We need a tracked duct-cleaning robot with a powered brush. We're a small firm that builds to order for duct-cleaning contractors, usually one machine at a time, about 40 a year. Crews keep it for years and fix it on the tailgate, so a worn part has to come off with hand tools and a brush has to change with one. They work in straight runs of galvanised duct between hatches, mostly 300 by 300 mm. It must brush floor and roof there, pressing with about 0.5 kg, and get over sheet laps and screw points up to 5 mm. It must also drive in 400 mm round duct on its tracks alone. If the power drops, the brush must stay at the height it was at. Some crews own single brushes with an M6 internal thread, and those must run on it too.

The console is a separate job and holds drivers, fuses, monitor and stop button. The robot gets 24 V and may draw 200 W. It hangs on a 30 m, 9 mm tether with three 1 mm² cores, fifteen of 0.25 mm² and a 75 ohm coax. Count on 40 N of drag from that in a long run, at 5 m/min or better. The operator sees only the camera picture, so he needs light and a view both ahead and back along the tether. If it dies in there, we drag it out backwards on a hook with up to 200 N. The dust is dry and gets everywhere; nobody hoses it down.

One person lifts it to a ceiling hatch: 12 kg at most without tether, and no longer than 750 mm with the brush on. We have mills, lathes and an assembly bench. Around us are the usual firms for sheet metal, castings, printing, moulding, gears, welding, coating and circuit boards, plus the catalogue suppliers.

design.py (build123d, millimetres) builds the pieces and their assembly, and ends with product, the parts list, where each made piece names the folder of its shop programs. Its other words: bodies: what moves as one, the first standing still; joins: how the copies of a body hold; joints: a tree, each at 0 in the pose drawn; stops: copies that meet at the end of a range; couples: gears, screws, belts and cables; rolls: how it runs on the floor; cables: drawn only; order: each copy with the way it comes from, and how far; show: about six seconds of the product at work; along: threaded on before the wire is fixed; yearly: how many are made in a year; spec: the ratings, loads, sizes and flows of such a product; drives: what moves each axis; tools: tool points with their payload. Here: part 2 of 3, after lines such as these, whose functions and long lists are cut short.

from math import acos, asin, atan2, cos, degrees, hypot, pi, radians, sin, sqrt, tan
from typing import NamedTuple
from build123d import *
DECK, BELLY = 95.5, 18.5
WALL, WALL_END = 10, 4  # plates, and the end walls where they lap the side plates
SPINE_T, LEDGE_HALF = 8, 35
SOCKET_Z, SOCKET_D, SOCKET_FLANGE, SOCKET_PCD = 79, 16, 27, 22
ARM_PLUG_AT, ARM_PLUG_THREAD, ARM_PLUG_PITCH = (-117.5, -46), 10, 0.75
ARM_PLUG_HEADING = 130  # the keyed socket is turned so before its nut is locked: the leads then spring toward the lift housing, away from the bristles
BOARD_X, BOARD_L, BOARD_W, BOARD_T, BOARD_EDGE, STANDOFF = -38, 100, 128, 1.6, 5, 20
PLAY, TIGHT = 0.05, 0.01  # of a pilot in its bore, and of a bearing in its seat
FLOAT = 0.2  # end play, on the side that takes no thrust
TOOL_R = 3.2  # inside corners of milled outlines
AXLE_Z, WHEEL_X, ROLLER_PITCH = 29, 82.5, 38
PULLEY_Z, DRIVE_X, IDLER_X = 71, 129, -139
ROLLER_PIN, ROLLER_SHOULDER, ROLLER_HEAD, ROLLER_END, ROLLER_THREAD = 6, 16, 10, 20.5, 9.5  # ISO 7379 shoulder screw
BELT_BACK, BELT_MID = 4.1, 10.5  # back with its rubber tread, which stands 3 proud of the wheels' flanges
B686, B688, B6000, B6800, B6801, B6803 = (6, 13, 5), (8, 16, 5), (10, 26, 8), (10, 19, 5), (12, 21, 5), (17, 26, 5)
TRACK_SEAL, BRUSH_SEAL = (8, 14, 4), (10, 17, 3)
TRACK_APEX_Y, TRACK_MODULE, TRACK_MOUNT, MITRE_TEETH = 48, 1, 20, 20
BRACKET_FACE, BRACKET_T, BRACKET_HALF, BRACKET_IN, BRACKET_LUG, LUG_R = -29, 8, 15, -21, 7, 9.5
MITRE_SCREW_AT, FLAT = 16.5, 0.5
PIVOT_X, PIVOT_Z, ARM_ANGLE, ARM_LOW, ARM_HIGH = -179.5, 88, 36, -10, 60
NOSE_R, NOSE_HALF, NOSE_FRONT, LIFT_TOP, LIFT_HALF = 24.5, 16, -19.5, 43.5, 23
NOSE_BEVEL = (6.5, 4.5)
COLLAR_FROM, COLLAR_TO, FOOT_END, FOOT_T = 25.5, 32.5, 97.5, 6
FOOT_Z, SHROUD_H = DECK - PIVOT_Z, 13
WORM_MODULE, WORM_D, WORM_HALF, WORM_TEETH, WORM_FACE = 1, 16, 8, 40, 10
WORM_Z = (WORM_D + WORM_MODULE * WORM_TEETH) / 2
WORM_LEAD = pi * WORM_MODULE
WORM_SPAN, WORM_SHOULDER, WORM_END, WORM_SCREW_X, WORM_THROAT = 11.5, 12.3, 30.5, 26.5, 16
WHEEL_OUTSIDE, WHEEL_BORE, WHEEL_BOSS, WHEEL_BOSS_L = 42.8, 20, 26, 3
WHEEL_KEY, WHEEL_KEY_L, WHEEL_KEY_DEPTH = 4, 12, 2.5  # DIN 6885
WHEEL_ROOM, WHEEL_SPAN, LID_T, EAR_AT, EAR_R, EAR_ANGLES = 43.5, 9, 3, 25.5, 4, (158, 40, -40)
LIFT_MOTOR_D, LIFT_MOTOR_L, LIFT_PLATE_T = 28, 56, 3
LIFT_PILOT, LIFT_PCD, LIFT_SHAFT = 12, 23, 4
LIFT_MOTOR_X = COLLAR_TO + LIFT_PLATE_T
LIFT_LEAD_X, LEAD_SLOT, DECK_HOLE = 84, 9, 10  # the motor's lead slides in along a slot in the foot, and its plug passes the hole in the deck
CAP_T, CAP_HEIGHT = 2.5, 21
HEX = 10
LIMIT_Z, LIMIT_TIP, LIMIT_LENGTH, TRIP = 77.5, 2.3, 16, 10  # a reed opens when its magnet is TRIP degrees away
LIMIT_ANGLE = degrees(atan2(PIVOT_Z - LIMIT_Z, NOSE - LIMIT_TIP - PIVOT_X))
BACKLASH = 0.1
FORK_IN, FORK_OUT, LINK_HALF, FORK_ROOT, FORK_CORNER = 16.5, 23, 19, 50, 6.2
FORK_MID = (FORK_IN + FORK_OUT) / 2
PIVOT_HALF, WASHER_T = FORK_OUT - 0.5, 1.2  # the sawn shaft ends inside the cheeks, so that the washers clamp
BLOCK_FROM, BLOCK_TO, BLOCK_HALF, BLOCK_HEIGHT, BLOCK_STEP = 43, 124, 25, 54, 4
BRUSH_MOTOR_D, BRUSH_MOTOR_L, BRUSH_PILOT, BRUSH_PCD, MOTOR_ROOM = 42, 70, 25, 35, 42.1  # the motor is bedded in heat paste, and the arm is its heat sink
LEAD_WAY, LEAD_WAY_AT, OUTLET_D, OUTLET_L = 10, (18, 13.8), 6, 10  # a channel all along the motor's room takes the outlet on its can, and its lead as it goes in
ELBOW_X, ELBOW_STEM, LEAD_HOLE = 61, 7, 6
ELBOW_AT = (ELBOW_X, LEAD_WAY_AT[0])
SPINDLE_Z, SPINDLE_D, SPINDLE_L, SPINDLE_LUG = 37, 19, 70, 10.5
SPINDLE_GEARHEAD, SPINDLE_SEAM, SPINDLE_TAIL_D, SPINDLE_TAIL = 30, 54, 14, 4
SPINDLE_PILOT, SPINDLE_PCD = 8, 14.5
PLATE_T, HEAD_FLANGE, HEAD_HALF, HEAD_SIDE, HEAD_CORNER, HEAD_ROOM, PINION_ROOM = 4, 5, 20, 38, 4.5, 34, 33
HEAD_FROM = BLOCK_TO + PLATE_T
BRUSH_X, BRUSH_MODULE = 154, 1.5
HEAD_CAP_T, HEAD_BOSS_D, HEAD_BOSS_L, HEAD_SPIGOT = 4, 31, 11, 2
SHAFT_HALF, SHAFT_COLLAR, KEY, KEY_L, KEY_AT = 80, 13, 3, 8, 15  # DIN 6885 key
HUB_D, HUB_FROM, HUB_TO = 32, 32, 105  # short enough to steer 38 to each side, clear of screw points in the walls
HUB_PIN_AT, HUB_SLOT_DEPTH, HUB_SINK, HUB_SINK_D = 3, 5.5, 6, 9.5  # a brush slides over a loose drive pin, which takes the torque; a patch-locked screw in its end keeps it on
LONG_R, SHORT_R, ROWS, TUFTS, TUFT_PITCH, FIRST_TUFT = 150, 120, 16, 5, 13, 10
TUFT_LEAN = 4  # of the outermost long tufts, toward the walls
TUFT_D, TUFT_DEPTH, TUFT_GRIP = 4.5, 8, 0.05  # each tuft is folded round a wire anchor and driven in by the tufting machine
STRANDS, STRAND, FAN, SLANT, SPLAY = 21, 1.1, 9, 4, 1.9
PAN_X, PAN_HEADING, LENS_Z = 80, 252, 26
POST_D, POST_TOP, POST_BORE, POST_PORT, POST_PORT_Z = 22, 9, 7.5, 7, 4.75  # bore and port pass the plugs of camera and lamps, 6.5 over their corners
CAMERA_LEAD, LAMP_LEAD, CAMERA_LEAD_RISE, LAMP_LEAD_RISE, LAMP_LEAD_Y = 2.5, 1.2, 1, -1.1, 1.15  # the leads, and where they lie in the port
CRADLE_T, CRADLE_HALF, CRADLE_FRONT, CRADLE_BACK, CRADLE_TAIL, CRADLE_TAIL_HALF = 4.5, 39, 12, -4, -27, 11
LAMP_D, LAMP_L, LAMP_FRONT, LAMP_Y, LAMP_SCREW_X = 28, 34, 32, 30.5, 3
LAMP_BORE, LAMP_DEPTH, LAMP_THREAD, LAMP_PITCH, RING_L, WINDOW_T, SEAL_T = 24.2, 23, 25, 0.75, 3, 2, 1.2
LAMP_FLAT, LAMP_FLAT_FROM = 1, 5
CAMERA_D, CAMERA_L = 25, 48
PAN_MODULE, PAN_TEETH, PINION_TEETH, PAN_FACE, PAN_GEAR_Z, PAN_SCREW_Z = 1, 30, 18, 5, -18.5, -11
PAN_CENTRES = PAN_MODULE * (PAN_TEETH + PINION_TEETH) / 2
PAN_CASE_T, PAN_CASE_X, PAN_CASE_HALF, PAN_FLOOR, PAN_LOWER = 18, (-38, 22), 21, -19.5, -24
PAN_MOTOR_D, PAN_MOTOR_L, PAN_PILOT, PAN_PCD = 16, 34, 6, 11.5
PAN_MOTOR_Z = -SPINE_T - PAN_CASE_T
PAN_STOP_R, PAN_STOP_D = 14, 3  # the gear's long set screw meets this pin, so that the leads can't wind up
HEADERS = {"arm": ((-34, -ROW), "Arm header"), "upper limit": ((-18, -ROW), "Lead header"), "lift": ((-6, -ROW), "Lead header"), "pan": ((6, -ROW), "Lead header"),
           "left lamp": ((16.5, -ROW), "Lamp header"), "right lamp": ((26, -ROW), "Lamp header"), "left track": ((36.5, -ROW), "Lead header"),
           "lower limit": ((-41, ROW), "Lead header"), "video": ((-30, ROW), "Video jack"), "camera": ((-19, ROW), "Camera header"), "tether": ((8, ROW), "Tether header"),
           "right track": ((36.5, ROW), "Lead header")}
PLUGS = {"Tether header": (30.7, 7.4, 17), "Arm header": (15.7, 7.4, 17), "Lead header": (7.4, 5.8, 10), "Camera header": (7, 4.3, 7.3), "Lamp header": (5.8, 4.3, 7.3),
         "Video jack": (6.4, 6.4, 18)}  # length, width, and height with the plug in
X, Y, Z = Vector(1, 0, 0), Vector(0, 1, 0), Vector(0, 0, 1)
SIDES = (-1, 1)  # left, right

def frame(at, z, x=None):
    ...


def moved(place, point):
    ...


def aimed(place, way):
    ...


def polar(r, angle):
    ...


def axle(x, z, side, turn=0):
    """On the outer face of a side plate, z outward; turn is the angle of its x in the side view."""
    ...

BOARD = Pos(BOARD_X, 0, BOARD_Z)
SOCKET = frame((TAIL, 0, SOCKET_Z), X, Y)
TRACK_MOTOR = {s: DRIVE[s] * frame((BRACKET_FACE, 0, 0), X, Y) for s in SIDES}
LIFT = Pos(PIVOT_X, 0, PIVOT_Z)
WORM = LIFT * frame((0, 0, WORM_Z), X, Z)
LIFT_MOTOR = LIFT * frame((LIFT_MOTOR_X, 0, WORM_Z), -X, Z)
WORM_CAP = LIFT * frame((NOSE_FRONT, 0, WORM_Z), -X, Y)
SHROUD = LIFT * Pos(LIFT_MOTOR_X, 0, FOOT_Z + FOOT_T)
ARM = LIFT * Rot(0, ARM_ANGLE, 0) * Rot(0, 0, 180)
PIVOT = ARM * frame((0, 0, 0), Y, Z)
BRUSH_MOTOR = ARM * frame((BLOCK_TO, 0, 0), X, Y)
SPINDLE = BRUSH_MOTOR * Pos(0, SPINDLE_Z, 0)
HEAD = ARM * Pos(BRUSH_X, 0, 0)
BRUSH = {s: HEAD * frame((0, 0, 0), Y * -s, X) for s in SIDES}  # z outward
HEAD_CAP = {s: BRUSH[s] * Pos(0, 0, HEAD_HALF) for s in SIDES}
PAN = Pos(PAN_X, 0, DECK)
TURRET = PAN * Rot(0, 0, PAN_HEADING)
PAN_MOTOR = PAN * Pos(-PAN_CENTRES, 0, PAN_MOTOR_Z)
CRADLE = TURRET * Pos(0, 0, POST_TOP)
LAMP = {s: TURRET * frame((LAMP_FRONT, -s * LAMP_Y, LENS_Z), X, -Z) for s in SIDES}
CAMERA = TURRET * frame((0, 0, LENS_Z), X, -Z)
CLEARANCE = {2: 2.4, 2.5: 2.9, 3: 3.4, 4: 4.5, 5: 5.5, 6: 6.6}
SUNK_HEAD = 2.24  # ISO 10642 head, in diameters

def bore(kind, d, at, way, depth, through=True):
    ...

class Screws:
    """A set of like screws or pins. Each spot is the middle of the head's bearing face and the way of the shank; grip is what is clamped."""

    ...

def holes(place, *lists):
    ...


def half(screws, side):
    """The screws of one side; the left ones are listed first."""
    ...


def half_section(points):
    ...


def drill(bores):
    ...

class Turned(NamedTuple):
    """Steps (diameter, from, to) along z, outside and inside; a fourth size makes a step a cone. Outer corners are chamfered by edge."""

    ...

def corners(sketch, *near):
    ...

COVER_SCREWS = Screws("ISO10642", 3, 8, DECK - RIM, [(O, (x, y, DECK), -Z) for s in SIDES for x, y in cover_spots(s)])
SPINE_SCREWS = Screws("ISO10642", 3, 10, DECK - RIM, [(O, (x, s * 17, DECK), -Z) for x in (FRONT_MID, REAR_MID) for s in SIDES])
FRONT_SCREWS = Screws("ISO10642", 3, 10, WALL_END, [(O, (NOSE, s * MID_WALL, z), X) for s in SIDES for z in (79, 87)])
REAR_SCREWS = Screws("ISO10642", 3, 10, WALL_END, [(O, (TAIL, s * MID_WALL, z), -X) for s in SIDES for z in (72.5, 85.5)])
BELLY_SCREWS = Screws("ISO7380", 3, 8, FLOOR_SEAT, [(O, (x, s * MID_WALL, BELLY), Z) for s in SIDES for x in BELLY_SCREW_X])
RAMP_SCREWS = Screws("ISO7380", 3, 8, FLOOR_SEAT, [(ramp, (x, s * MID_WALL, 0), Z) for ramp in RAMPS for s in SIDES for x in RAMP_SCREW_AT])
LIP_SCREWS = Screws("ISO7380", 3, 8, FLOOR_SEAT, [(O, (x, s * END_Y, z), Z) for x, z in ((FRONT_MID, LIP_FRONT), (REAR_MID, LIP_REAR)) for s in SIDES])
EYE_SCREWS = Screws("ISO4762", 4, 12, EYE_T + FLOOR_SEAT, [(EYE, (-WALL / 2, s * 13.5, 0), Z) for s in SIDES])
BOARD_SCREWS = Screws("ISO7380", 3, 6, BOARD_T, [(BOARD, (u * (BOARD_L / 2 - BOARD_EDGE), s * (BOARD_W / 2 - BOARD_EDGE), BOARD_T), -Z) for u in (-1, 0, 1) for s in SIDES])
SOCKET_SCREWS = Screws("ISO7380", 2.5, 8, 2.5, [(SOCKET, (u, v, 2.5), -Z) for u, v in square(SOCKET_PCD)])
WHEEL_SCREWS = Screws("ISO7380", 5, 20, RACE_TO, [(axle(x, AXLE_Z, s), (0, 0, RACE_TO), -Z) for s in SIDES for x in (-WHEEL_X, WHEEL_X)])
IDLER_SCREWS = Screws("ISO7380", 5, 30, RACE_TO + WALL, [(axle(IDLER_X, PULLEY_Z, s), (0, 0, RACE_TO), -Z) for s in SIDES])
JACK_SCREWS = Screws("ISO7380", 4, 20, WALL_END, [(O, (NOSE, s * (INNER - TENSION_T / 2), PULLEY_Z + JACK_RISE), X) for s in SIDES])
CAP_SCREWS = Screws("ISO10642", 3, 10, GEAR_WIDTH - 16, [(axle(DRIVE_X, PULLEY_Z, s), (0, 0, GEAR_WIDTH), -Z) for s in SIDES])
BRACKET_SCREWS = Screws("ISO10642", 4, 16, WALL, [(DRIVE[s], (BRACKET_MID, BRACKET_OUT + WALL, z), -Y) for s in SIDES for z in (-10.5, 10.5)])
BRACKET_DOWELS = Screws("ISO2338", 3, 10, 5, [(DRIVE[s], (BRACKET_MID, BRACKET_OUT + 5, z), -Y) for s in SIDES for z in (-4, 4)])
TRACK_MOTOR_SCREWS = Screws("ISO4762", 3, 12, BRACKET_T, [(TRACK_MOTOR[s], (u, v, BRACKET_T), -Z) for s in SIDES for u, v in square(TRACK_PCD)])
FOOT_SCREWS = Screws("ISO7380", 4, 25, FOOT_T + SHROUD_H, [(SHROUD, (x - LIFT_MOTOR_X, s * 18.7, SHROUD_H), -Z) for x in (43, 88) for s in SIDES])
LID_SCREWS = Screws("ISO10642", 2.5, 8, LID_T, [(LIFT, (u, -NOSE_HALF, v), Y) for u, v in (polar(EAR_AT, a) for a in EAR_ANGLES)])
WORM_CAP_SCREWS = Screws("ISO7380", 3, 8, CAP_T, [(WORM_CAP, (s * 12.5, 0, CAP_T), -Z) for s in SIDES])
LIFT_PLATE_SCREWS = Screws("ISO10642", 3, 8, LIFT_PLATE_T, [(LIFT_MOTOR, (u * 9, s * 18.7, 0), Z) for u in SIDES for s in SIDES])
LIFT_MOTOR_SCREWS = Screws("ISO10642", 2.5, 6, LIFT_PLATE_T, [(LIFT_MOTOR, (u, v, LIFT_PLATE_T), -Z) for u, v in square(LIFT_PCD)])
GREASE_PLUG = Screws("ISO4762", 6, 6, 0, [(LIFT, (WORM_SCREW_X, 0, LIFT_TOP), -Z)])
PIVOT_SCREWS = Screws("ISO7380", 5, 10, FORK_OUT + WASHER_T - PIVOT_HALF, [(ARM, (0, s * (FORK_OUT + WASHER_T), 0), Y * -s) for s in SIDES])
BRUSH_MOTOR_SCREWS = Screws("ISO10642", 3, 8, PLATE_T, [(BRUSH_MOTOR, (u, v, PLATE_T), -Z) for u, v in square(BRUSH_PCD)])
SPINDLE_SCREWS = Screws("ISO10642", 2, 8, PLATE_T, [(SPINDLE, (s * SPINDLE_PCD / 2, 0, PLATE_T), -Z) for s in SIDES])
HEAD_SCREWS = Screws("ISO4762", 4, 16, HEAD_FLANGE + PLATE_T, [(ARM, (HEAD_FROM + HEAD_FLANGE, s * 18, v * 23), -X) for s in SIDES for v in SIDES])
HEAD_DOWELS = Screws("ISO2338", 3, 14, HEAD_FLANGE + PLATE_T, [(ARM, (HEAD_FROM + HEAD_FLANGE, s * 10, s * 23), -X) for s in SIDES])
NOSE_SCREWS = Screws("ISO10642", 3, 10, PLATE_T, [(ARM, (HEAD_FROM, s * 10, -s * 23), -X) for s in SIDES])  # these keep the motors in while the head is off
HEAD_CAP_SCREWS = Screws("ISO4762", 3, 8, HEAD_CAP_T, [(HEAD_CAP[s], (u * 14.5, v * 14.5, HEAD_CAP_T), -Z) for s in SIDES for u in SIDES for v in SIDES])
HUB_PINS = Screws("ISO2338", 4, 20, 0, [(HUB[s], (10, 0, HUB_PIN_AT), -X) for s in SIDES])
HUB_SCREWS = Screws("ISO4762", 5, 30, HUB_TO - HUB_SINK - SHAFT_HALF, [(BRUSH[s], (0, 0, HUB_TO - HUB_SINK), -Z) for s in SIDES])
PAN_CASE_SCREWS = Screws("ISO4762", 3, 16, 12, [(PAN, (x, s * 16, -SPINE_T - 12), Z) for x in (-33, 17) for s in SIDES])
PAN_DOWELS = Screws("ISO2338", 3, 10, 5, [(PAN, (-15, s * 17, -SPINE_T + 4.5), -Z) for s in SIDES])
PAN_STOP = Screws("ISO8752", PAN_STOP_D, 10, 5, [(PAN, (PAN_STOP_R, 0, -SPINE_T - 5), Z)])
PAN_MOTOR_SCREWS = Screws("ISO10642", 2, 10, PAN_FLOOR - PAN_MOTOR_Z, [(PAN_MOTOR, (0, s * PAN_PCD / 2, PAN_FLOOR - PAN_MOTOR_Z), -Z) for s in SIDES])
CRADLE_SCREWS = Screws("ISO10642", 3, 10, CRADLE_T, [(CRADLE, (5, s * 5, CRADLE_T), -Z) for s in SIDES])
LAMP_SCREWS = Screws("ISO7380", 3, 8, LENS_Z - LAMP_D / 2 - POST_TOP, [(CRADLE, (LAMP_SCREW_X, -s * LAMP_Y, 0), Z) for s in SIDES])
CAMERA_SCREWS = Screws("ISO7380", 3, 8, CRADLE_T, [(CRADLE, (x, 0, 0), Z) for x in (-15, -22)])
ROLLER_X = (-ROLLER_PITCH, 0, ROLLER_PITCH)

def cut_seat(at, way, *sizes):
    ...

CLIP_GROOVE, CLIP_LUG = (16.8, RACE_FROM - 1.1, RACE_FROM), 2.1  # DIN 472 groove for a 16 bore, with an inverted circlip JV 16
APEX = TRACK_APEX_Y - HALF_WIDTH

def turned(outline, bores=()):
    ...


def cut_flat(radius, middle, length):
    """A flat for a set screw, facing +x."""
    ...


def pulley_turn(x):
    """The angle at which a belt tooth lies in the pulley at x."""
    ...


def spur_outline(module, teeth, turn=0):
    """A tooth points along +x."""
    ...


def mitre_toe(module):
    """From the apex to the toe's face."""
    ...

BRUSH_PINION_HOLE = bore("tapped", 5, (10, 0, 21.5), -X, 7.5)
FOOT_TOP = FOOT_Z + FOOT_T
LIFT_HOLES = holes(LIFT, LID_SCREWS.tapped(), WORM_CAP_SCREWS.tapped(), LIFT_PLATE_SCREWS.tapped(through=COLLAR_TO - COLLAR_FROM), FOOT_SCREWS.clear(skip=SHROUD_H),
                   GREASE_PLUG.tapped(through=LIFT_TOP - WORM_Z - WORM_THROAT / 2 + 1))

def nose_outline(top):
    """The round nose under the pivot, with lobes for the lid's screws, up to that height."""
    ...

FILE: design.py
def make_lift_housing():
    nose = nose_outline(LIFT_TOP)
    with BuildPart() as p:
        with BuildSketch(Plane.XZ) as sk:
            add(nose)
            Polygon((NOSE_R, FOOT_Z), (COLLAR_TO, FOOT_Z), (COLLAR_TO, LIFT_TOP), (NOSE_R, LIFT_TOP), align=None)
            fillet(corners(sk, (NOSE_R, FOOT_Z)), TOOL_R)
            Polygon((NOSE_FRONT, LIFT_TOP - NOSE_BEVEL[1]), (NOSE_FRONT + NOSE_BEVEL[0], LIFT_TOP), (NOSE_FRONT, LIFT_TOP), align=None, mode=Mode.SUBTRACT)
        extrude(amount=NOSE_HALF, both=True)
        with BuildSketch(Plane.XZ):  # collar for the motor, and foot
            Polygon((COLLAR_FROM, FOOT_Z), (FOOT_END, FOOT_Z), (FOOT_END, FOOT_TOP), (COLLAR_TO, FOOT_TOP), (COLLAR_TO, LIFT_TOP), (COLLAR_FROM, LIFT_TOP), align=None)
        extrude(amount=LIFT_HALF, both=True)
        with BuildSketch(Plane.XZ.offset(NOSE_HALF)) as sk:  # step for the lid
            with Locations((COLLAR_FROM, NOSE_R + 0.4)):
                Rectangle(60, 60, align=(Align.MAX, Align.MAX))
            fillet(corners(sk, (COLLAR_FROM, NOSE_R)), TOOL_R)
        extrude(amount=-LID_T, mode=Mode.SUBTRACT)
        with BuildSketch(Plane.XY.offset(FOOT_Z)):  # the lead's slot, open to the rear
            with Locations((FOOT_END, 0)):
                SlotCenterToCenter(2 * (FOOT_END - LIFT_LEAD_X), LEAD_SLOT)
        extrude(amount=FOOT_T, mode=Mode.SUBTRACT)
        cut_seat((0, LID_T - NOSE_HALF, 0), Y, WHEEL_ROOM, WHEEL_SPAN + NOSE_HALF - LID_T, 1, WHEEL_SPAN + NOSE_HALF - LID_T)
        cut_seat((0, WHEEL_SPAN, 0), Y, B6803[1] - TIGHT, B6803[2], 22, NOSE_HALF - WHEEL_SPAN)
        cut_seat((NOSE_FRONT, 0, WORM_Z), X, B6800[1] - TIGHT, WORM_SPAN + B6800[2] - NOSE_FRONT, WORM_THROAT, COLLAR_TO - NOSE_FRONT)
        drill(LIFT_HOLES)
    return p.part


LID_HOLES = holes(LIFT, LID_SCREWS.clear())


def make_lift_lid():
    nose = nose_outline(NOSE_R + 0.2)
    with BuildPart() as p:
        with BuildSketch(Plane.XZ.offset(NOSE_HALF)) as sk:
            add(nose)
            fillet(corners(sk, (NOSE_R, NOSE_R)), TOOL_R + 0.3)
        extrude(amount=-LID_T)
        with BuildSketch(Plane.XZ.offset(WHEEL_SPAN)):
            Circle((WHEEL_ROOM - PLAY) / 2)
        extrude(amount=NOSE_HALF - LID_T - WHEEL_SPAN)
        cut_seat((0, -WHEEL_SPAN, 0), -Y, B6803[1] - TIGHT, B6803[2], 22, NOSE_HALF - WHEEL_SPAN)
        drill(LID_HOLES)
    return p.part


WORM_CAP_HOLES = holes(WORM_CAP, WORM_CAP_SCREWS.clear())
WORM_SPIGOT = -NOSE_FRONT - WORM_SPAN - B6800[2]


def make_worm_cap():
    with BuildPart() as p:
        with BuildSketch():
            RectangleRounded(2 * NOSE_HALF, CAP_HEIGHT, 7)
        extrude(amount=CAP_T)
        with BuildSketch():  # this ring bears on the front bearing's outer race
            Circle((B6800[1] - PLAY) / 2)
            Circle(7.5, mode=Mode.SUBTRACT)
        extrude(amount=-WORM_SPIGOT)
        drill(WORM_CAP_HOLES)
    return p.part


LIFT_PLATE_HOLES = holes(LIFT_MOTOR, LIFT_PLATE_SCREWS.clear(), LIFT_MOTOR_SCREWS.clear())
PLATE_SPIGOT = 1.5


def make_lift_motor_plate():
    with BuildPart() as p:
        with BuildSketch():
            with Locations((LIFT_TOP - WORM_Z, 0)):
                RectangleRounded(LIFT_TOP - FOOT_TOP - 0.3, 2 * LIFT_HALF, 1, align=(Align.MAX, Align.CENTER))
        extrude(amount=LIFT_PLATE_T)
        Cylinder((WORM_THROAT - PLAY) / 2, LIFT_PLATE_T + PLATE_SPIGOT, align=(Align.CENTER, Align.CENTER, Align.MIN))
        Hole((LIFT_PILOT + PLAY) / 2)
        drill(LIFT_PLATE_HOLES)
    return p.part


SHROUD_HOLES = holes(SHROUD, FOOT_SCREWS.clear(depth=SHROUD_H))


def make_motor_shroud():
    with BuildPart() as p:
        with BuildSketch() as sk:
            with Locations((0.2, 0)):
                Rectangle(FOOT_END - LIFT_MOTOR_X - 0.2, 2 * LIFT_HALF, align=(Align.MIN, Align.CENTER))
            Rectangle(LIFT_MOTOR_L + 2, LIFT_MOTOR_D + 1, align=(Align.MIN, Align.CENTER), mode=Mode.SUBTRACT)
            fillet(sk.vertices().group_by(Axis.X)[1], TOOL_R)
        extrude(amount=SHROUD_H)
        drill(SHROUD_HOLES)
    return p.part


WORM_BLANK = Turned([(B6800[0], -WORM_SPAN - B6800[2], -WORM_SPAN), (WORM_SHOULDER, -WORM_SPAN, -WORM_HALF), (WORM_D + 2 * WORM_MODULE, -WORM_HALF, WORM_HALF),
                     (WORM_SHOULDER, WORM_HALF, WORM_SPAN - FLOAT), (B6800[0], WORM_SPAN - FLOAT, WORM_END)])
WORM_HOLES = [bore("reamed", LIFT_SHAFT + 0.02, (0, 0, WORM_END), -Z, 10, False), bore("tapped", 3, (B6800[0] / 2, 0, WORM_SCREW_X), -X, 3.9)]
WORM_ROOT = WORM_D / 2 - 1.25 * WORM_MODULE
WORM_GAP = WORM_LEAD / 2 + BACKLASH - 2.5 * WORM_MODULE * tan(radians(20))  # width at the root


def make_worm():  # single start, right-handed
    flare = WORM_GAP / 2 + 2.5 * WORM_MODULE * tan(radians(20))
    groove = half_section([(WORM_ROOT, -WORM_GAP / 2), (WORM_ROOT + 2.5 * WORM_MODULE, -flare), (WORM_ROOT + 2.5 * WORM_MODULE, flare), (WORM_ROOT, WORM_GAP / 2)])
    turn = Solid.sweep(groove, Wire([Edge.make_helix(WORM_LEAD, WORM_LEAD, WORM_D / 2)]), is_frenet=True)
    with BuildPart() as p:
        revolve(WORM_BLANK.section(), Axis.Z)
        for k in range(-4, 3):
            add(turn.moved(Pos(0, 0, (k + 0.5) * WORM_LEAD)), mode=Mode.SUBTRACT)
        drill(WORM_HOLES)
    return p.part


HUB_END, HUB_STEP = FORK_IN - 0.1, WHEEL_SPAN - FLOAT / 2
WHEEL_FROM, WHEEL_TO, HUB_SHOULDER = -WORM_FACE / 2, WORM_FACE / 2 + WHEEL_BOSS_L, 19.5
WHEEL_HUB = Turned([(B6803[0], -HUB_END, -HUB_STEP), (HUB_SHOULDER, -HUB_STEP, WHEEL_FROM - 2.5), (24, WHEEL_FROM - 2.5, WHEEL_FROM), (WHEEL_BORE + 0.03, WHEEL_FROM, WHEEL_TO),
                    (HUB_SHOULDER, WHEEL_TO, HUB_STEP), (B6803[0], HUB_STEP, HUB_END)], [(HEX, -HUB_END, HUB_END)])
WHEEL_KEY_AT, WHEEL_KEY_FLOOR = (WHEEL_FROM + WHEEL_TO) / 2, WHEEL_BORE / 2 - WHEEL_KEY_DEPTH


def wheel_gap(z):
    """The gap that the worm's thread sweeps out of its wheel at that height. There the thread is a rack, and each of its points touches when its normal meets the pitch point."""
    pitch_r, slope, advance = WORM_MODULE * WORM_TEETH / 2, tan(radians(20)), WORM_LEAD / (2 * pi)
    top, tip, flanks = WORM_Z - WHEEL_OUTSIDE / 2 - 0.3, sqrt((WORM_D / 2 + 1.2 * WORM_MODULE) ** 2 - z * z), []
    for side in SIDES:
        points = []
        for h in (top + (tip - top) * k / 4 for k in range(5)):  # from the worm's axis toward the wheel's
            r = hypot(h, z)
            along = side * (WORM_LEAD / 4 - (r - WORM_D / 2) * slope) + advance * atan2(z, h)
            touch = (h - WORM_D / 2) / (side * slope * h / r + advance * z / r ** 2)
            points.append(Vector(WORM_Z - h, touch, z).rotate(Axis.Z, degrees((along - touch + WORM_LEAD / 2) / pitch_r)))
        flanks.append(points)
    a, b = flanks
    root = Vector(*polar(WORM_Z - tip, degrees(atan2((a[-1] + b[-1]).Y, (a[-1] + b[-1]).X))), z)
    return Wire([Edge.make_spline(a), Edge.make_three_point_arc(a[-1], root, b[-1]), Edge.make_spline(b[::-1]), Edge.make_line(b[0], a[0])])


def make_worm_wheel():  # throated, so that it bears on the worm along lines
    gap = Solid.make_loft([wheel_gap(k * (WORM_FACE + 1) / 4) for k in range(-2, 3)])
    with BuildPart() as p:
        with BuildSketch(Plane.XZ):
            add(Plane.XZ.to_local_coords(Turned([(WHEEL_OUTSIDE, WHEEL_FROM, -WHEEL_FROM), (WHEEL_BOSS, -WHEEL_FROM, WHEEL_TO)], [(WHEEL_BORE, WHEEL_FROM, WHEEL_TO)]).section()))
            with Locations((WORM_Z, 0)):
                Circle(WORM_D / 2 - WORM_MODULE, mode=Mode.SUBTRACT)
        revolve(axis=Axis.Z)
        with PolarLocations(0, WORM_TEETH):
            add(gap, mode=Mode.SUBTRACT)
        Box(WHEEL_KEY_FLOOR + WHEEL_KEY + 0.3, WHEEL_KEY + 0.02, 2 * HUB_END, align=(Align.MIN, Align.CENTER, Align.CENTER), mode=Mode.SUBTRACT)
    return p.part


def make_wheel_hub():
    with BuildPart() as p:
        revolve(WHEEL_HUB.section(), Axis.Z)
        with BuildSketch():
            RegularPolygon((HEX + PLAY) / 2, 6, major_radius=False)
        extrude(amount=HUB_END, both=True, mode=Mode.SUBTRACT)
        with BuildSketch(Plane((0, WHEEL_KEY_FLOOR, WHEEL_KEY_AT), x_dir=Z, z_dir=Y)):  # over a flat of the hexagon
            SlotOverall(WHEEL_KEY_L, WHEEL_KEY - 0.02)
        extrude(amount=WHEEL_KEY, mode=Mode.SUBTRACT)
    return p.part


PIVOT_HOLES = holes(PIVOT, PIVOT_SCREWS.tapped())


def make_pivot_shaft():
    with BuildPart() as p:
        with BuildSketch():
            RegularPolygon(HEX / 2, 6, major_radius=False)
        extrude(amount=PIVOT_HALF, both=True)
        drill(PIVOT_HOLES)
    return p.part


# ---------------------------------------------------------------- arm and brush head

MAGNETS = [Rot(0, end + s * TRIP - LIMIT_ANGLE, 0) * frame((-NOSE_R, s * FORK_MID, 0), X) for s, end in zip(SIDES, (ARM_LOW, ARM_HIGH))]
ARM_HOLES = holes(ARM, HEAD_SCREWS.tapped(), NOSE_SCREWS.tapped(), HEAD_DOWELS.reamed(HEAD_DOWELS.grip, 5.5, under=TIGHT)) + [
    bore("plain", LEAD_HOLE, (*ELBOW_AT, BLOCK_HEIGHT / 2), -Z, BLOCK_HEIGHT / 2 - LEAD_WAY_AT[1]), *[bore("plain", 4.1, k.position, aimed(k, Z), 2.2, False) for k in MAGNETS]]
MOTOR_ROOM_DEPTH = BRUSH_MOTOR_L + 2


def make_arm():
    with BuildPart() as p:
        with BuildSketch(Plane.XZ) as sk:
            Circle(NOSE_R)
            Rectangle(BLOCK_TO, 2 * LINK_HALF, align=(Align.MIN, Align.CENTER))
            with Locations((BLOCK_FROM, 0)):
                Rectangle(BLOCK_TO - BLOCK_FROM, BLOCK_HEIGHT, align=(Align.MIN, Align.CENTER))
            fillet(corners(sk, (BLOCK_FROM, LINK_HALF), (BLOCK_FROM, -LINK_HALF)), TOOL_R)
            fillet(corners(sk, (15, LINK_HALF), (15, -LINK_HALF)), 12)
            RegularPolygon((HEX + PLAY) / 2, 6, major_radius=False, rotation=90, mode=Mode.SUBTRACT)
        extrude(amount=FORK_OUT, both=True)
        with Locations((BLOCK_FROM, 0, 0)):
            Box(BLOCK_TO - BLOCK_FROM, 2 * BLOCK_HALF, BLOCK_HEIGHT, align=(Align.MIN, Align.CENTER, Align.CENTER))
        with BuildSketch() as sk:  # the fork's gap
            with Locations((FORK_ROOT, 0)):
                Rectangle(2 * FORK_ROOT, 2 * FORK_IN, align=(Align.MAX, Align.CENTER))
            fillet(sk.vertices().group_by(Axis.X)[-1], FORK_CORNER)
        extrude(amount=BLOCK_HEIGHT, both=True, mode=Mode.SUBTRACT)
        cut_seat((BLOCK_TO, 0, 0), -X, MOTOR_ROOM, MOTOR_ROOM_DEPTH, 1, MOTOR_ROOM_DEPTH)
        with BuildSketch(Plane.YZ.offset(BLOCK_TO)):  # the lead's channel
            with Locations(LEAD_WAY_AT):
                Circle(LEAD_WAY / 2)
        extrude(amount=-MOTOR_ROOM_DEPTH, mode=Mode.SUBTRACT)
        with BuildSketch(Plane.XZ) as sk:  # step along the lower rear edge
            with Locations((BLOCK_FROM + BLOCK_STEP, BLOCK_STEP - BLOCK_HEIGHT / 2)):
                RectangleRounded(3 * BLOCK_STEP, 3 * BLOCK_STEP, TOOL_R, align=(Align.MAX, Align.MAX))
        extrude(amount=BLOCK_HALF, both=True, mode=Mode.SUBTRACT)
        drill(ARM_HOLES)
    return p.part


NOSE_PLATE_HOLES = holes(BRUSH_MOTOR, BRUSH_MOTOR_SCREWS.clear(), SPINDLE_SCREWS.clear(), NOSE_SCREWS.clear(), HEAD_SCREWS.clear(skip=HEAD_FLANGE), HEAD_DOWELS.reamed(HEAD_FLANGE, PLATE_T, through=True),
                         [bore("reamed", SPINDLE_PILOT + PLAY, moved(SPINDLE, (0, 0, PLATE_T)), aimed(SPINDLE, -Z), PLATE_T)])


def make_nose_plate():
    with BuildPart() as p:
        with BuildSketch() as sk:
            Rectangle(2 * BLOCK_HALF, BLOCK_HEIGHT)
            Rectangle(2 * SPINDLE_LUG, SPINDLE_Z, align=(Align.CENTER, Align.MIN))
            with Locations((0, SPINDLE_Z)):
                Circle(SPINDLE_LUG)
            fillet(corners(sk, *[(s * SPINDLE_LUG, BLOCK_HEIGHT / 2) for s in SIDES]), TOOL_R)
        extrude(amount=PLATE_T)
        Hole((BRUSH_PILOT + PLAY) / 2)
        drill(NOSE_PLATE_HOLES)
    return p.part


HEAD_HOLES = holes(HEAD, HEAD_SCREWS.clear(depth=HEAD_FLANGE), HEAD_DOWELS.reamed(HEAD_FLANGE, -HEAD_FLANGE, through=True), HEAD_CAP_SCREWS.tapped())
HEAD_BACK, PINION_ROOM_DEPTH = HEAD_FROM - BRUSH_X, 20


def make_head_case():
    with BuildPart() as p:
        with BuildSketch(Plane.XZ) as sk:
            with Locations((HEAD_BACK, 0)):
                Rectangle(HEAD_SIDE / 2 - HEAD_BACK, HEAD_SIDE, align=(Align.MIN, Align.CENTER))
            fillet(sk.vertices().group_by(Axis.X)[-1], HEAD_CORNER)
        extrude(amount=HEAD_HALF, both=True)
        with BuildSketch(Plane.YZ.offset(HEAD_BACK)):
            Rectangle(2 * BLOCK_HALF, BLOCK_HEIGHT)
        extrude(amount=HEAD_FLANGE)
        for s in SIDES:
            cut_seat((0, s * HEAD_HALF, 0), Y * -s, HEAD_ROOM, HEAD_HALF + 1, 1, HEAD_HALF + 1)
        cut_seat((HEAD_BACK, 0, 0), X, PINION_ROOM, PINION_ROOM_DEPTH, 1, PINION_ROOM_DEPTH)
        drill(HEAD_HOLES)
    return p.part


HEAD_CAP_HOLES = holes(HEAD_CAP[1], HEAD_CAP_SCREWS.clear(half(HEAD_CAP_SCREWS, 1)))


def make_head_cap():
    with BuildPart() as p:
        with BuildSketch():
            RectangleRounded(HEAD_SIDE, HEAD_SIDE, HEAD_CORNER)
        extrude(amount=HEAD_CAP_T)
        Cylinder(HEAD_BOSS_D / 2, HEAD_BOSS_L, align=(Align.CENTER, Align.CENTER, Align.MIN))
        Cylinder((HEAD_ROOM - PLAY) / 2, HEAD_SPIGOT, align=(Align.CENTER, Align.CENTER, Align.MAX))
        cut_seat((0, 0, -HEAD_SPIGOT), Z, B6000[1] - TIGHT, HEAD_SPIGOT + B6000[2], BRUSH_SEAL[1], HEAD_SPIGOT + HEAD_BOSS_L)
        drill(HEAD_CAP_HOLES)
    return p.part


BRUSH_SHAFT = Turned([(B6000[0], -SHAFT_HALF, FLOAT - HEAD_HALF), (SHAFT_COLLAR, FLOAT - HEAD_HALF, mitre_toe(BRUSH_MODULE)), (B6000[0], mitre_toe(BRUSH_MODULE), SHAFT_HALF)])
BRUSH_SHAFT_HOLES = [bore("plain", HUB_PINS.d + 0.1, (B6000[0] / 2, 0, s * (HUB_FROM + HUB_PIN_AT)), -X, B6000[0]) for s in SIDES] + holes(BRUSH[-1], HUB_SCREWS.tapped())
KEY_FLOOR, KEYWAY = B6000[0] / 2 - 1.8, KEY - 0.02  # P9


def make_brush_shaft():
    with BuildPart() as p:
        revolve(BRUSH_SHAFT.section(), Axis.Z)
        with BuildSketch(Plane((KEY_FLOOR, 0, KEY_AT), x_dir=Z, z_dir=X)):
            SlotOverall(KEY_L, KEYWAY)
        extrude(amount=KEY, mode=Mode.SUBTRACT)
        drill(BRUSH_SHAFT_HOLES)
    return p.part


HUB_L = HUB_TO - HUB_FROM
HUB_SEAT, HUB_SLOT = SHAFT_HALF - HUB_FROM, (HUB_PINS.length + 3, HUB_PINS.d + 0.2)  # the slot's ends shut the pin in
BRUSH_HUB = Turned([(HUB_D, 0, HUB_L)], [(B6000[0] + 0.1, 0, HUB_SEAT), (CLEARANCE[HUB_SCREWS.d], HUB_SEAT, HUB_L - HUB_SINK), (HUB_SINK_D, HUB_L - HUB_SINK, HUB_L)], 0.7)
TUFT_ROOT = HUB_D / 2 - TUFT_DEPTH


def tuft_places(long):
    """Every other row is long; the rows are staggered by half a pitch."""
    return [Rot(0, 0, 360 * (row + 0.5) / ROWS) * frame((TUFT_ROOT, 0, FIRST_TUFT + TUFT_PITCH * (k + long / 2)), X, Y) * Rot(-TUFT_LEAN * (long and k == TUFTS - 1), 0, 0)
            for row in range(long, ROWS, 2) for k in range(TUFTS)]


HUB_HOLES = [bore("plain", TUFT_D, moved(k, (0, 0, TUFT_DEPTH + 1)), aimed(k, -Z), TUFT_DEPTH + 1, False) for long in (0, 1) for k in tuft_places(long)]


def make_brush_hub():
    with BuildPart() as p:
        revolve(BRUSH_HUB.section(), Axis.Z)
        with BuildSketch():
            SlotOverall(*HUB_SLOT)
        extrude(amount=HUB_SLOT_DEPTH, mode=Mode.SUBTRACT)
        drill(HUB_HOLES)
    return p.part


def tuft(reach):
    """A bundle of nylon filaments that fans out from its root along z; the fan lies aslant, so that it nests with the next in its row."""
    neck, length = TUFT_DEPTH + 1, reach - TUFT_ROOT
    with BuildPart() as p:
        Cylinder(TUFT_D / 2 + TUFT_GRIP, neck, align=(Align.CENTER, Align.CENTER, Align.MIN))
        for k in range(STRANDS):
            fan, layer = 2 * k / (STRANDS - 1) - 1, (k * 8 % STRANDS) * 2 / (STRANDS - 1) - 1
            root = Vector(1.3 * fan, 1.1 * layer * sqrt(1 - 0.6 * fan * fan), neck - 0.5)
            way = Vector(tan(radians(FAN * fan)), tan(radians(SLANT * fan + SPLAY * layer)), 1).normalized()
            tip = root + way * (length - neck - k * 3 % 4 * 2)
            add(Solid.make_loft([Wire.make_polygon([at + Vector(*polar(size * 0.7, 90 * n + 7 * k)) for n in range(4)]) for at, size in ((root, 0.7 * STRAND), (tip, STRAND))], ruled=True))
    return p.part


# M6 stud for the single brush. The twin brushes come off for it; the head case may stay on over its gears, 18 under the spindle's axis
CHUCK = Turned([(12, PLATE_T + 0.5, 15), (4.6, 15, 17), (6, 17, 25)])
CHUCK_FLATS, CHUCK_FLATS_FROM = 10, 9.5  # for a spanner
CHUCK_HOLES = [bore("reamed", 4.02, (0, 0, PLATE_T + 0.5), Z, 7, False), bore("tapped", 3, (6, 0, 8.5), -X, 4.9)]


def make_spindle_chuck():
    with BuildPart() as p:
        revolve(CHUCK.section(), Axis.Z)
        with BuildSketch(Plane.XY.offset(CHUCK_FLATS_FROM)):
            with GridLocations(0, 2 * CHUCK_FLATS, 1, 2):
                Rectangle(CHUCK_FLATS, CHUCK_FLATS)
        extrude(amount=CHUCK_FLATS, mode=Mode.SUBTRACT)
        drill(CHUCK_HOLES)
    return p.part


# ---------------------------------------------------------------- camera turret

UPPER_RACE = B6801[2] - SPINE_T
PAN_POST = Turned([(B6801[0], PAN_LOWER, UPPER_RACE), (14.5, UPPER_RACE, 0.5), (POST_D, 0.5, POST_TOP)], [(POST_BORE, PAN_LOWER, POST_TOP)])
POST_HOLES = holes(TURRET, CRADLE_SCREWS.tapped()) + [bore("plain", POST_PORT, (-POST_D / 2, 0, POST_PORT_Z), X, POST_D / 2 - 1)]


def make_pan_post():
    with BuildPart() as p:
        revolve(PAN_POST.section(), Axis.Z)
        cut_flat(B6801[0] / 2, PAN_SCREW_Z, 4)
        drill(POST_HOLES)
    return p.part


PAN_TEETH_TOP = PAN_GEAR_Z + PAN_FACE
PAN_GEAR = Turned([(PAN_MODULE * (PAN_TEETH + 2), PAN_GEAR_Z, PAN_TEETH_TOP), (20, PAN_TEETH_TOP, -SPINE_T - 0.5), (14.5, -SPINE_T - 0.5, -SPINE_T)],
                  [(B6801[0] + 0.02, PAN_GEAR_Z, -SPINE_T)], 0.15)
PAN_PINION = Turned([(PAN_MODULE * (PINION_TEETH + 2), PAN_GEAR_Z, PAN_TEETH_TOP), (11, PAN_TEETH_TOP, -SPINE_T - 0.5)], [(3.02, PAN_GEAR_Z, -SPINE_T - 0.5)], 0.15)
PAN_GEAR_HOLES = [bore("tapped", 3, (10, 0, PAN_SCREW_Z), -X, 4.5)]
PAN_PINION_HOLES = [bore("tapped", 3, (5.5, 0, PAN_SCREW_Z), -X, 5.5)]


def spur_gear(blank, teeth, bores):
    with BuildPart() as p:
        revolve(blank.section(), Axis.Z)
        extrude(Face(Wire.make_circle(PAN_MODULE * teeth), [spur_outline(PAN_MODULE, teeth).outer_wire()]).moved(Pos(0, 0, PAN_GEAR_Z)), PAN_FACE, dir=Z, mode=Mode.SUBTRACT)
        drill(bores)
    return p.part


def make_pan_gear():
    return spur_gear(PAN_GEAR, PAN_TEETH, PAN_GEAR_HOLES)


def make_pan_pinion():
    return spur_gear(PAN_PINION, PINION_TEETH, PAN_PINION_HOLES)


PAN_CASE_HOLES = holes(PAN, PAN_CASE_SCREWS.clear(), PAN_MOTOR_SCREWS.clear(), PAN_DOWELS.reamed(4.5, 6)) + [bore("reamed", PAN_PILOT + PLAY, (-PAN_CENTRES, 0, PAN_FLOOR), -Z, PAN_FLOOR - PAN_MOTOR_Z)]
PAN_CASE_HOLES.append(bore("plain", 4, (-PAN_CENTRES, -PAN_CASE_HALF, PAN_SCREW_Z), Y, 11))  # for the key of the pinion's set screw
PAN_COUNTERBORE = 6.5


def make_pan_case():
    with BuildPart() as p:
        with BuildSketch(Plane.XY.offset(-SPINE_T)):
            with Locations((sum(PAN_CASE_X) / 2, 0)):
                RectangleRounded(PAN_CASE_X[1] - PAN_CASE_X[0], 2 * PAN_CASE_HALF, 5)
        extrude(amount=-PAN_CASE_T)
        with BuildSketch(Plane.XY.offset(-SPINE_T)):
            for x, teeth in ((0, PAN_TEETH), (-PAN_CENTRES, PINION_TEETH)):
                with Locations((x, 0)):
                    Circle(PAN_MODULE * (teeth / 2 + 1) + 1.5)
        extrude(amount=PAN_FLOOR + SPINE_T, mode=Mode.SUBTRACT)
        cut_seat((0, 0, PAN_FLOOR), -Z, B6801[1] - TIGHT, PAN_FLOOR - PAN_LOWER, 17, PAN_FLOOR - PAN_MOTOR_Z)
        with BuildSketch(Plane.XY.offset(PAN_MOTOR_Z)):
            with Locations(*[(h.at.X, h.at.Y) for h in PAN_CASE_HOLES[:4]]):
                Circle(PAN_COUNTERBORE / 2)
        extrude(amount=PAN_CASE_T - PAN_CASE_SCREWS.grip, mode=Mode.SUBTRACT)
        drill(PAN_CASE_HOLES)
    return p.part


CRADLE_HOLES = holes(CRADLE, CRADLE_SCREWS.clear(), LAMP_SCREWS.clear(depth=CRADLE_T), CAMERA_SCREWS.clear())


def make_camera_cradle():
    with BuildPart() as p:
        with BuildSketch() as sk:
            with Locations((CRADLE_FRONT, 0)):
                RectangleRounded(CRADLE_FRONT - CRADLE_BACK, 2 * CRADLE_HALF, 2, align=(Align.MAX, Align.CENTER))
                RectangleRounded(CRADLE_FRONT - CRADLE_TAIL, 2 * CRADLE_TAIL_HALF, 5, align=(Align.MAX, Align.CENTER))
            fillet(corners(sk, *[(CRADLE_BACK, s * CRADLE_TAIL_HALF) for s in SIDES]), TOOL_R)
        extrude(amount=CRADLE_T)
        with BuildSketch(Plane.YZ):  # seats for the lamps
            with Locations(*[(s * LAMP_Y, LENS_Z - POST_TOP) for s in SIDES]):
                Circle(LAMP_D / 2)
        extrude(amount=LAMP_L, both=True, mode=Mode.SUBTRACT)
        drill(CRADLE_HOLES)
    return p.part


LAMP_BARREL = Turned([(LAMP_D - 6, -LAMP_L, 3 - LAMP_L, LAMP_D), (LAMP_D, 3 - LAMP_L, 0)], [(3, -LAMP_L, -LAMP_DEPTH), (LAMP_BORE, -LAMP_DEPTH, -RING_L - 1.5), (LAMP_THREAD, -RING_L - 1.5, 0)], 0.2)
LAMP_HOLES = holes(LAMP[1], LAMP_SCREWS.tapped(slice(1, 2)))
LAMP_RING = Turned([(LAMP_THREAD, -RING_L, -1), (24, -1, 0.2), (26.5, 0.2, 1.4)], [(20, -RING_L, -1), (20, -1, 1.4, 23)], 0.15)


def make_lamp_barrel():
    with BuildPart() as p:
        revolve(LAMP_BARREL.section(), Axis.Z)
        with Locations((LAMP_FLAT - LAMP_D / 2, 0, -LAMP_FLAT_FROM)):  # flat along the top
            Box(LAMP_D, LAMP_D, LAMP_L, align=(Align.MAX, Align.CENTER, Align.MAX), mode=Mode.SUBTRACT)
        drill(LAMP_HOLES)
    return p.part


def make_lamp_ring():
    return turned(LAMP_RING)


def make_lamp_window():
    with BuildPart() as p:
        Cylinder(LAMP_BORE / 2 - 0.3, WINDOW_T, align=(Align.CENTER, Align.CENTER, Align.MIN))
    return p.part


# ---------------------------------------------------------------- bought parts

SOCKET_KEY = {2: 1.3, 2.5: 1.5, 3: 2, 4: 2.5, 5: 3, 6: 4}
CAP_HEAD = {3: 5.5, 4: 7, 5: 8.5, 6: 10}


def cut_hex_socket(top, across, depth):
    with BuildSketch(Plane.XY.offset(top)) as sk:
        RegularPolygon(across / 2, 6, major_radius=False)
    extrude(sk.sketch, -depth, mode=Mode.SUBTRACT)


def fastener(kind):
    r, length, c = kind.d / 2, kind.length, 0.12 * kind.d
    tip = [(0, -length), (r - c, -length), (r, c - length)]
    head = {"ISO4762": [(r, 0), (CAP_HEAD.get(kind.d, 0) / 2, 0), (CAP_HEAD.get(kind.d, 0) / 2, 1.8 * r), (0.45 * CAP_HEAD.get(kind.d, 0), 2 * r)],
            "ISO7380": [(r, 0), (1.88 * r, 0), (1.88 * r, 0.17 * r), (1.7 * r, 0.45 * r), (1.3 * r, 0.83 * r), (0.8 * r, 1.1 * r)],
            "ISO10642": [(r, (1 - SUNK_HEAD) * r), (SUNK_HEAD * r, 0)], "ISO4026": [(r, 0)]}[kind.standard]
    top = head[-1][1]
    with BuildPart() as p:
        revolve(half_section(tip + head + [(0, top)]), Axis.Z)
        cut_hex_socket(top, {"ISO4762": 0.8 * kind.d, "ISO4026": r}.get(kind.standard, SOCKET_KEY[kind.d]), 0.4 * kind.d)
    return p.part


def spring_pin(d, length):
    """Drawn as it sits in its hole; free, it is a tenth of its diameter wider."""
    with BuildPart() as p:
        revolve(Turned([(d + 0.04, 0, length)], [(0.6 * d, 0, length)], 0.2).section(), Axis.Z)
        Box(d, 0.3, length, align=(Align.MIN, Align.CENTER, Align.MIN), mode=Mode.SUBTRACT)
    return p.part


def thin_nut(d, across, height):
    with BuildPart() as p:
        with BuildSketch():
            RegularPolygon(across / 2, 6, major_radius=False)
        extrude(amount=height)
        revolve(Turned([(across, 0, 0.08 * across, 1.2 * across), (1.2 * across, 0.08 * across, height - 0.08 * across), (1.2 * across, height - 0.08 * across, height, across)],
                       [(d, 0, height)], 0).section(), Axis.Z, mode=Mode.INTERSECT)
    return p.part


def ring(bore_d, outside, width):
    with BuildPart() as p:
        with BuildSketch():
            Circle(outside / 2)
            Circle(bore_d / 2, mode=Mode.SUBTRACT)
        extrude(amount=width)
    return p.part


def races(bore_d, outside, width):
    """Inner and outer ring of a sealed ball bearing."""
    split = bore_d + 0.32 * (outside - bore_d)
    return turned(Turned([(split, 0, width)], [(bore_d, 0, width)], 0.25)), turned(Turned([(outside, 0, width)], [(split + 0.4, 0, width)], 0.25))


def make_circlip():  # its lugs point outward, and leave 12.6 clear for the stub axle
    with BuildPart() as p:
        with BuildSketch():
            Circle(CLIP_GROOVE[0] / 2)
            Circle(CLIP_GROOVE[0] / 2 - CLIP_LUG, mode=Mode.SUBTRACT)
            Polygon((0, 0), (10, -3), (10, 3), align=None, mode=Mode.SUBTRACT)
            with Locations(*[polar((CLIP_GROOVE[0] - CLIP_LUG) / 2, s * 26) for s in SIDES]):
                Circle(0.5, mode=Mode.SUBTRACT)
        extrude(amount=1)
    return p.part


def make_shoulder_screw():
    with BuildPart() as p:
        revolve(Turned([(5, -ROLLER_THREAD, 0), (ROLLER_PIN - 0.02, 0, ROLLER_SHOULDER), (ROLLER_HEAD, ROLLER_SHOULDER, ROLLER_END)]).section(), Axis.Z)
        cut_hex_socket(ROLLER_END, 3, 2.5)
    return p.part


def gearmotor(d, length, gearhead, pilot, shaft, threads, can=None):
    """The case, behind its face at z = 0: gearhead, motor can and pilot."""
    can = can or d - 1
    outside = [(can - 3, -length, 1.5 - length, can), (can, 1.5 - length, -gearhead), (d, -gearhead, 0), (pilot, 0, 2)]
    return turned(Turned(outside, [(0, -length, -6), (shaft + 0.1, -6, 2)], 0.2), threads)


def motor_shaft(d, length, flat_from):
    with BuildPart() as p:
        revolve(Turned([(d, -5.9, length)], edge=0.2).section(), Axis.Z)
        cut_flat(d / 2, (flat_from + length) / 2, length - flat_from)
    return p.part


TRACK_MOTOR_HOLES = holes(TRACK_MOTOR[1], TRACK_MOTOR_SCREWS.tapped(half(TRACK_MOTOR_SCREWS, 1)))
LIFT_MOTOR_HOLES = holes(LIFT_MOTOR, LIFT_MOTOR_SCREWS.tapped())
BRUSH_MOTOR_HOLES = holes(BRUSH_MOTOR, BRUSH_MOTOR_SCREWS.tapped())
SPINDLE_HOLES = holes(SPINDLE, SPINDLE_SCREWS.tapped())
PAN_MOTOR_HOLES = holes(PAN_MOTOR, PAN_MOTOR_SCREWS.tapped())
CAMERA_HOLES = holes(CAMERA, CAMERA_SCREWS.tapped())


def make_brush_motor():
    toward = Vector(*LEAD_WAY_AT).normalized() * (BRUSH_MOTOR_D / 2 - 1)
    with BuildPart() as p:
        add(gearmotor(BRUSH_MOTOR_D, BRUSH_MOTOR_L, 34, BRUSH_PILOT, 8, BRUSH_MOTOR_HOLES, BRUSH_MOTOR_D - 0.1))
        with Locations(toward + Z * (ELBOW_X - BLOCK_TO)):  # the lead's outlet
            Cylinder(OUTLET_D / 2, OUTLET_L)
    return p.part

def make_spindle_motor():
    can, tail = SPINDLE_D - 0.6, SPINDLE_TAIL - SPINDLE_L
    return turned(Turned([(SPINDLE_TAIL_D, -SPINDLE_L, tail), (can, tail, -SPINDLE_SEAM - 1), (can - 1, -SPINDLE_SEAM - 1, -SPINDLE_SEAM), (can, -SPINDLE_SEAM, -SPINDLE_GEARHEAD),
                          (SPINDLE_D, -SPINDLE_GEARHEAD, 0), (SPINDLE_PILOT, 0, 2)], [(0, -SPINDLE_L, -6), (4.1, -6, 2)], 0.2), SPINDLE_HOLES)


def make_camera():
    with BuildPart() as p:
        revolve(Turned([(CAMERA_D, -CAMERA_L, -9), (21, -9, -6), (23, -6, 0)], [(0, -CAMERA_L, -2), (16, -2, 0)], 1).section(), Axis.Z)
        with Locations((CAMERA_D / 2, 0, -18.5)):  # mounting pad
            Box(3, 8, 15, align=(Align.MAX, Align.CENTER, Align.CENTER))
        drill(CAMERA_HOLES)
    return p.part


LED_FRONT = -RING_L - WINDOW_T - SEAL_T


def make_led_spot():
    with BuildPart() as p:
        revolve(half_section([(0, -LAMP_DEPTH), (11.6, -LAMP_DEPTH), (12, 0.4 - LAMP_DEPTH), (12, LED_FRONT), (10.3, LED_FRONT), (8.5, LED_FRONT - 4), (6, LED_FRONT - 7),
                              (2.5, LED_FRONT - 9), (2.5, LED_FRONT - 7), (0, LED_FRONT - 5.5)]), Axis.Z)
    return p.part


def make_o_ring():
    with BuildPart() as p:
        Torus(11.25, 0.75)
    return p.part


def make_tether_socket():
    return turned(Turned([(SOCKET_D, -WALL - 2, 0), (SOCKET_FLANGE, 0, SOCKET_SCREWS.grip), (14, SOCKET_SCREWS.grip, 9)]), holes(SOCKET, SOCKET_SCREWS.clear()))


def make_tether_plug():
    with BuildPart() as p:
        revolve(Turned([(17, 4.5, 11), (12, 11, 13), (14, 13, 18), (10, 18, 22)], [(14, 4.5, 9), (0, 9, 22)]).section(), Axis.Z)
        with BuildSketch(Plane.XY.offset(4.5)):  # flutes of the coupling ring
            with PolarLocations(9, 12):
                Circle(1)
        extrude(amount=6.5, mode=Mode.SUBTRACT)
    return p.part


TETHER_BOOT = Turned([(13, 18, 31), (13, 31, 36, 10)], [(9.7, 18, 22), (0, 22, 36)], 0.5)
ARM_SOCKET = Turned([(ARM_PLUG_THREAD, -9, 0), (12, 0, 2)], [(0, -9, -5), (7, -5, 2)])
ARM_PLUG_EXIT = 19


def make_arm_plug():
    with BuildPart() as p:
        revolve(Turned([(7, -5, 2), (10.5, 2, 9), (8.5, 9, 10.5), (10, 10.5, 24)], edge=0.6).section(), Axis.Z)
        with BuildSketch(Plane.YZ):
            with Locations((0, ARM_PLUG_EXIT)):
                Circle(4)
        extrude(amount=7)
    return p.part


def make_cable_elbow():
    with BuildPart() as p:
        Cylinder((LEAD_HOLE + 0.3) / 2, ELBOW_STEM, align=(Align.CENTER, Align.CENTER, Align.MAX))
        with Locations((-2, 0, 0)):
            Box(12, 8, 7, align=(Align.CENTER, Align.CENTER, Align.MIN))
        fillet(p.edges().group_by(Axis.Z)[-1], 2)
        with Locations((0, 0, 5.5)):
            Cylinder(2.1, ELBOW_STEM + 6, align=(Align.CENTER, Align.CENTER, Align.MAX), mode=Mode.SUBTRACT)
        with BuildSketch(Plane.YZ):
            with Locations((0, 3.4)):
                Circle(2)
        extrude(amount=-8, mode=Mode.SUBTRACT)
    return p.part


LEAD_BUSH = Turned([(DECK_HOLE + 0.2, 0, SPINE_T)], [(3, 0, SPINE_T)])
LAMP_BUSH = Turned([(5, -LAMP_L - 1, -LAMP_L), (LAMP_BARREL.inside[0][0] + 0.2, -LAMP_L, 6 - LAMP_L)], [(1.3, -LAMP_L - 1, 6 - LAMP_L)], 0.15)
PORT_BUSH_GRIP = 5
PORT_BUSH = Turned([(POST_PORT + 0.2, POST_BORE / 2, POST_D / 2)], [(4.8, POST_BORE / 2, POST_D / 2 - PORT_BUSH_GRIP), (0, POST_D / 2 - PORT_BUSH_GRIP, POST_D / 2)], 0.15)


def make_post_grommet():  # it closes round each of the turret's leads
    with BuildPart() as p:
        revolve(PORT_BUSH.section(), Axis.Z)
        with Locations((CAMERA_LEAD_RISE, 0, POST_D / 2)):
            Hole(CAMERA_LEAD / 2)
        with Locations(*[(LAMP_LEAD_RISE, s * LAMP_LEAD_Y, POST_D / 2) for s in SIDES]):
            Hole(LAMP_LEAD / 2)
    return p.part


def headers(kind):
    """Board headers of one kind with their keyed plugs; the pins' rows run along x."""
    length, width, height = PLUGS[kind]
    with BuildPart() as p:
        if kind == "Video jack":
            Box(length, width, 2, align=(Align.CENTER, Align.CENTER, Align.MIN))
            Cylinder(width / 2 - 0.1, height, align=(Align.CENTER, Align.CENTER, Align.MIN))
        else:
            Box(length, width, 0.65 * height, align=(Align.CENTER, Align.CENTER, Align.MIN))
            Box(length - 2, width - 1, height, align=(Align.CENTER, Align.CENTER, Align.MIN))
            with Locations((0, -width / 2, 0.4 * height)):  # key and latch
                Box(2.5, 1.6, 0.5 * height, align=(Align.CENTER, Align.CENTER, Align.MIN))
    return at_each([BOARD * Pos(*at, BOARD_T) for at, which in HEADERS.values() if which == kind], p.part)


def parallel_key(size, length, floor, middle):
    with BuildPart() as p:
        with BuildSketch(Plane((floor, 0, middle), x_dir=Z, z_dir=X)):
            SlotOverall(length, size)
        extrude(amount=size)
    return p.part


# ---------------------------------------------------------------- places of the turning parts

WHEELS = [axle(x, AXLE_Z, s) for s in SIDES for x in (-WHEEL_X, WHEEL_X)]
ROLLERS = [axle(x, AXLE_Z, s) for s in SIDES for x in ROLLER_X]
IDLERS = [axle(IDLER_X, PULLEY_Z, s, pulley_turn(IDLER_X)) for s in SIDES]
DRIVE_TURN = pulley_turn(DRIVE_X)
SHAFTS = [axle(DRIVE_X, PULLEY_Z, s, DRIVE_TURN) for s in SIDES]
HALF_TOOTH = 180 / MITRE_TEETH
TRACK_ROTORS = [TRACK_MOTOR[s] * Rot(0, 0, HALF_TOOTH - s * DRIVE_TURN) for s in SIDES]
TRACK_PINIONS = [k * Pos(0, 0, -BRACKET_FACE) * Rot(180, 0, 0) for k in TRACK_ROTORS]
TRACK_GEARS = [k * Pos(0, 0, APEX) for k in SHAFTS]
BRUSH_ROTOR = BRUSH_MOTOR * Rot(0, 0, HALF_TOOTH)
BRUSH_PINION = BRUSH_ROTOR * Pos(0, 0, BRUSH_X - BLOCK_TO) * Rot(180, 0, 0)
PINION = PAN * Pos(-PAN_CENTRES, 0, 0) * Rot(0, 0, 540 / PINION_TEETH - (PAN_HEADING - 180) * PAN_TEETH / PINION_TEETH)
ARM_PLUG = Pos(*ARM_PLUG_AT, DECK) * Rot(0, 0, ARM_PLUG_HEADING)
ELBOW = ARM * Pos(*ELBOW_AT, BLOCK_HEIGHT / 2)


def set_screws(d, length, *seats):
    """Each bears on the flat of a shaft: its place, the shaft's diameter, and how far along it."""
    return Screws("ISO4026", d, length, 0, [(place, (shaft / 2 - FLAT + length, 0, z), -X) for place, shaft, z in seats])


MITRE_SET_SCREWS = set_screws(4, 4, *[(k, 8, MITRE_SCREW_AT) for k in TRACK_PINIONS + TRACK_GEARS])
PINION_SET_SCREW = set_screws(5, 6, (BRUSH_PINION, 8, BRUSH_PINION_HOLE.at.Z))
PULLEY_SET_SCREWS = set_screws(4, 6, *[(k, 8, BELT_MID) for k in SHAFTS])
WORM_SET_SCREW = set_screws(3, 4, (WORM, LIFT_SHAFT, WORM_SCREW_X))
SMALL_SET_SCREWS = set_screws(3, 4, (SPINDLE, 4, CHUCK_HOLES[1].at.Z), (PINION, 3, PAN_SCREW_Z))
PAN_SET_SCREW = set_screws(PAN_STOP_D, 10, (TURRET, B6801[0], PAN_SCREW_Z))

FASTENERS = {"Cover screw": COVER_SCREWS, "Spine screw": SPINE_SCREWS, "Front wall screw": FRONT_SCREWS, "Rear wall screw": REAR_SCREWS, "Belly screw": BELLY_SCREWS,
             "Lip screw": LIP_SCREWS, "Eye screw": EYE_SCREWS, "Ramp screw": RAMP_SCREWS, "Board screw": BOARD_SCREWS, "Socket screw": SOCKET_SCREWS,
             "Wheel screw": WHEEL_SCREWS, "Idler screw": IDLER_SCREWS, "Jack screw": JACK_SCREWS, "Drive cap screw": CAP_SCREWS, "Bracket screw": BRACKET_SCREWS,
             "Bracket dowel": BRACKET_DOWELS, "Track motor screw": TRACK_MOTOR_SCREWS, "Foot screw": FOOT_SCREWS, "Lid screw": LID_SCREWS, "Worm cap screw": WORM_CAP_SCREWS,
             "Lift plate screw": LIFT_PLATE_SCREWS, "Lift motor screw": LIFT_MOTOR_SCREWS, "Grease plug": GREASE_PLUG, "Pivot screw": PIVOT_SCREWS,
             "Brush motor screw": BRUSH_MOTOR_SCREWS, "Spindle screw": SPINDLE_SCREWS, "Head screw": HEAD_SCREWS, "Head dowel": HEAD_DOWELS, "Head cap screw": HEAD_CAP_SCREWS,
             "Nose screw": NOSE_SCREWS, "Hub pin": HUB_PINS, "Hub screw": HUB_SCREWS,
             "Pan case screw": PAN_CASE_SCREWS, "Pan dowel": PAN_DOWELS, "Pan motor screw": PAN_MOTOR_SCREWS, "Cradle screw": CRADLE_SCREWS,
             "Lamp screw": LAMP_SCREWS, "Camera screw": CAMERA_SCREWS, "Mitre set screw": MITRE_SET_SCREWS, "Pinion set screw": PINION_SET_SCREW,
             "Pulley set screw": PULLEY_SET_SCREWS, "Worm set screw": WORM_SET_SCREW, "Hub set screw": SMALL_SET_SCREWS, "Pan set screw": PAN_SET_SCREW, "Pan stop pin": PAN_STOP}
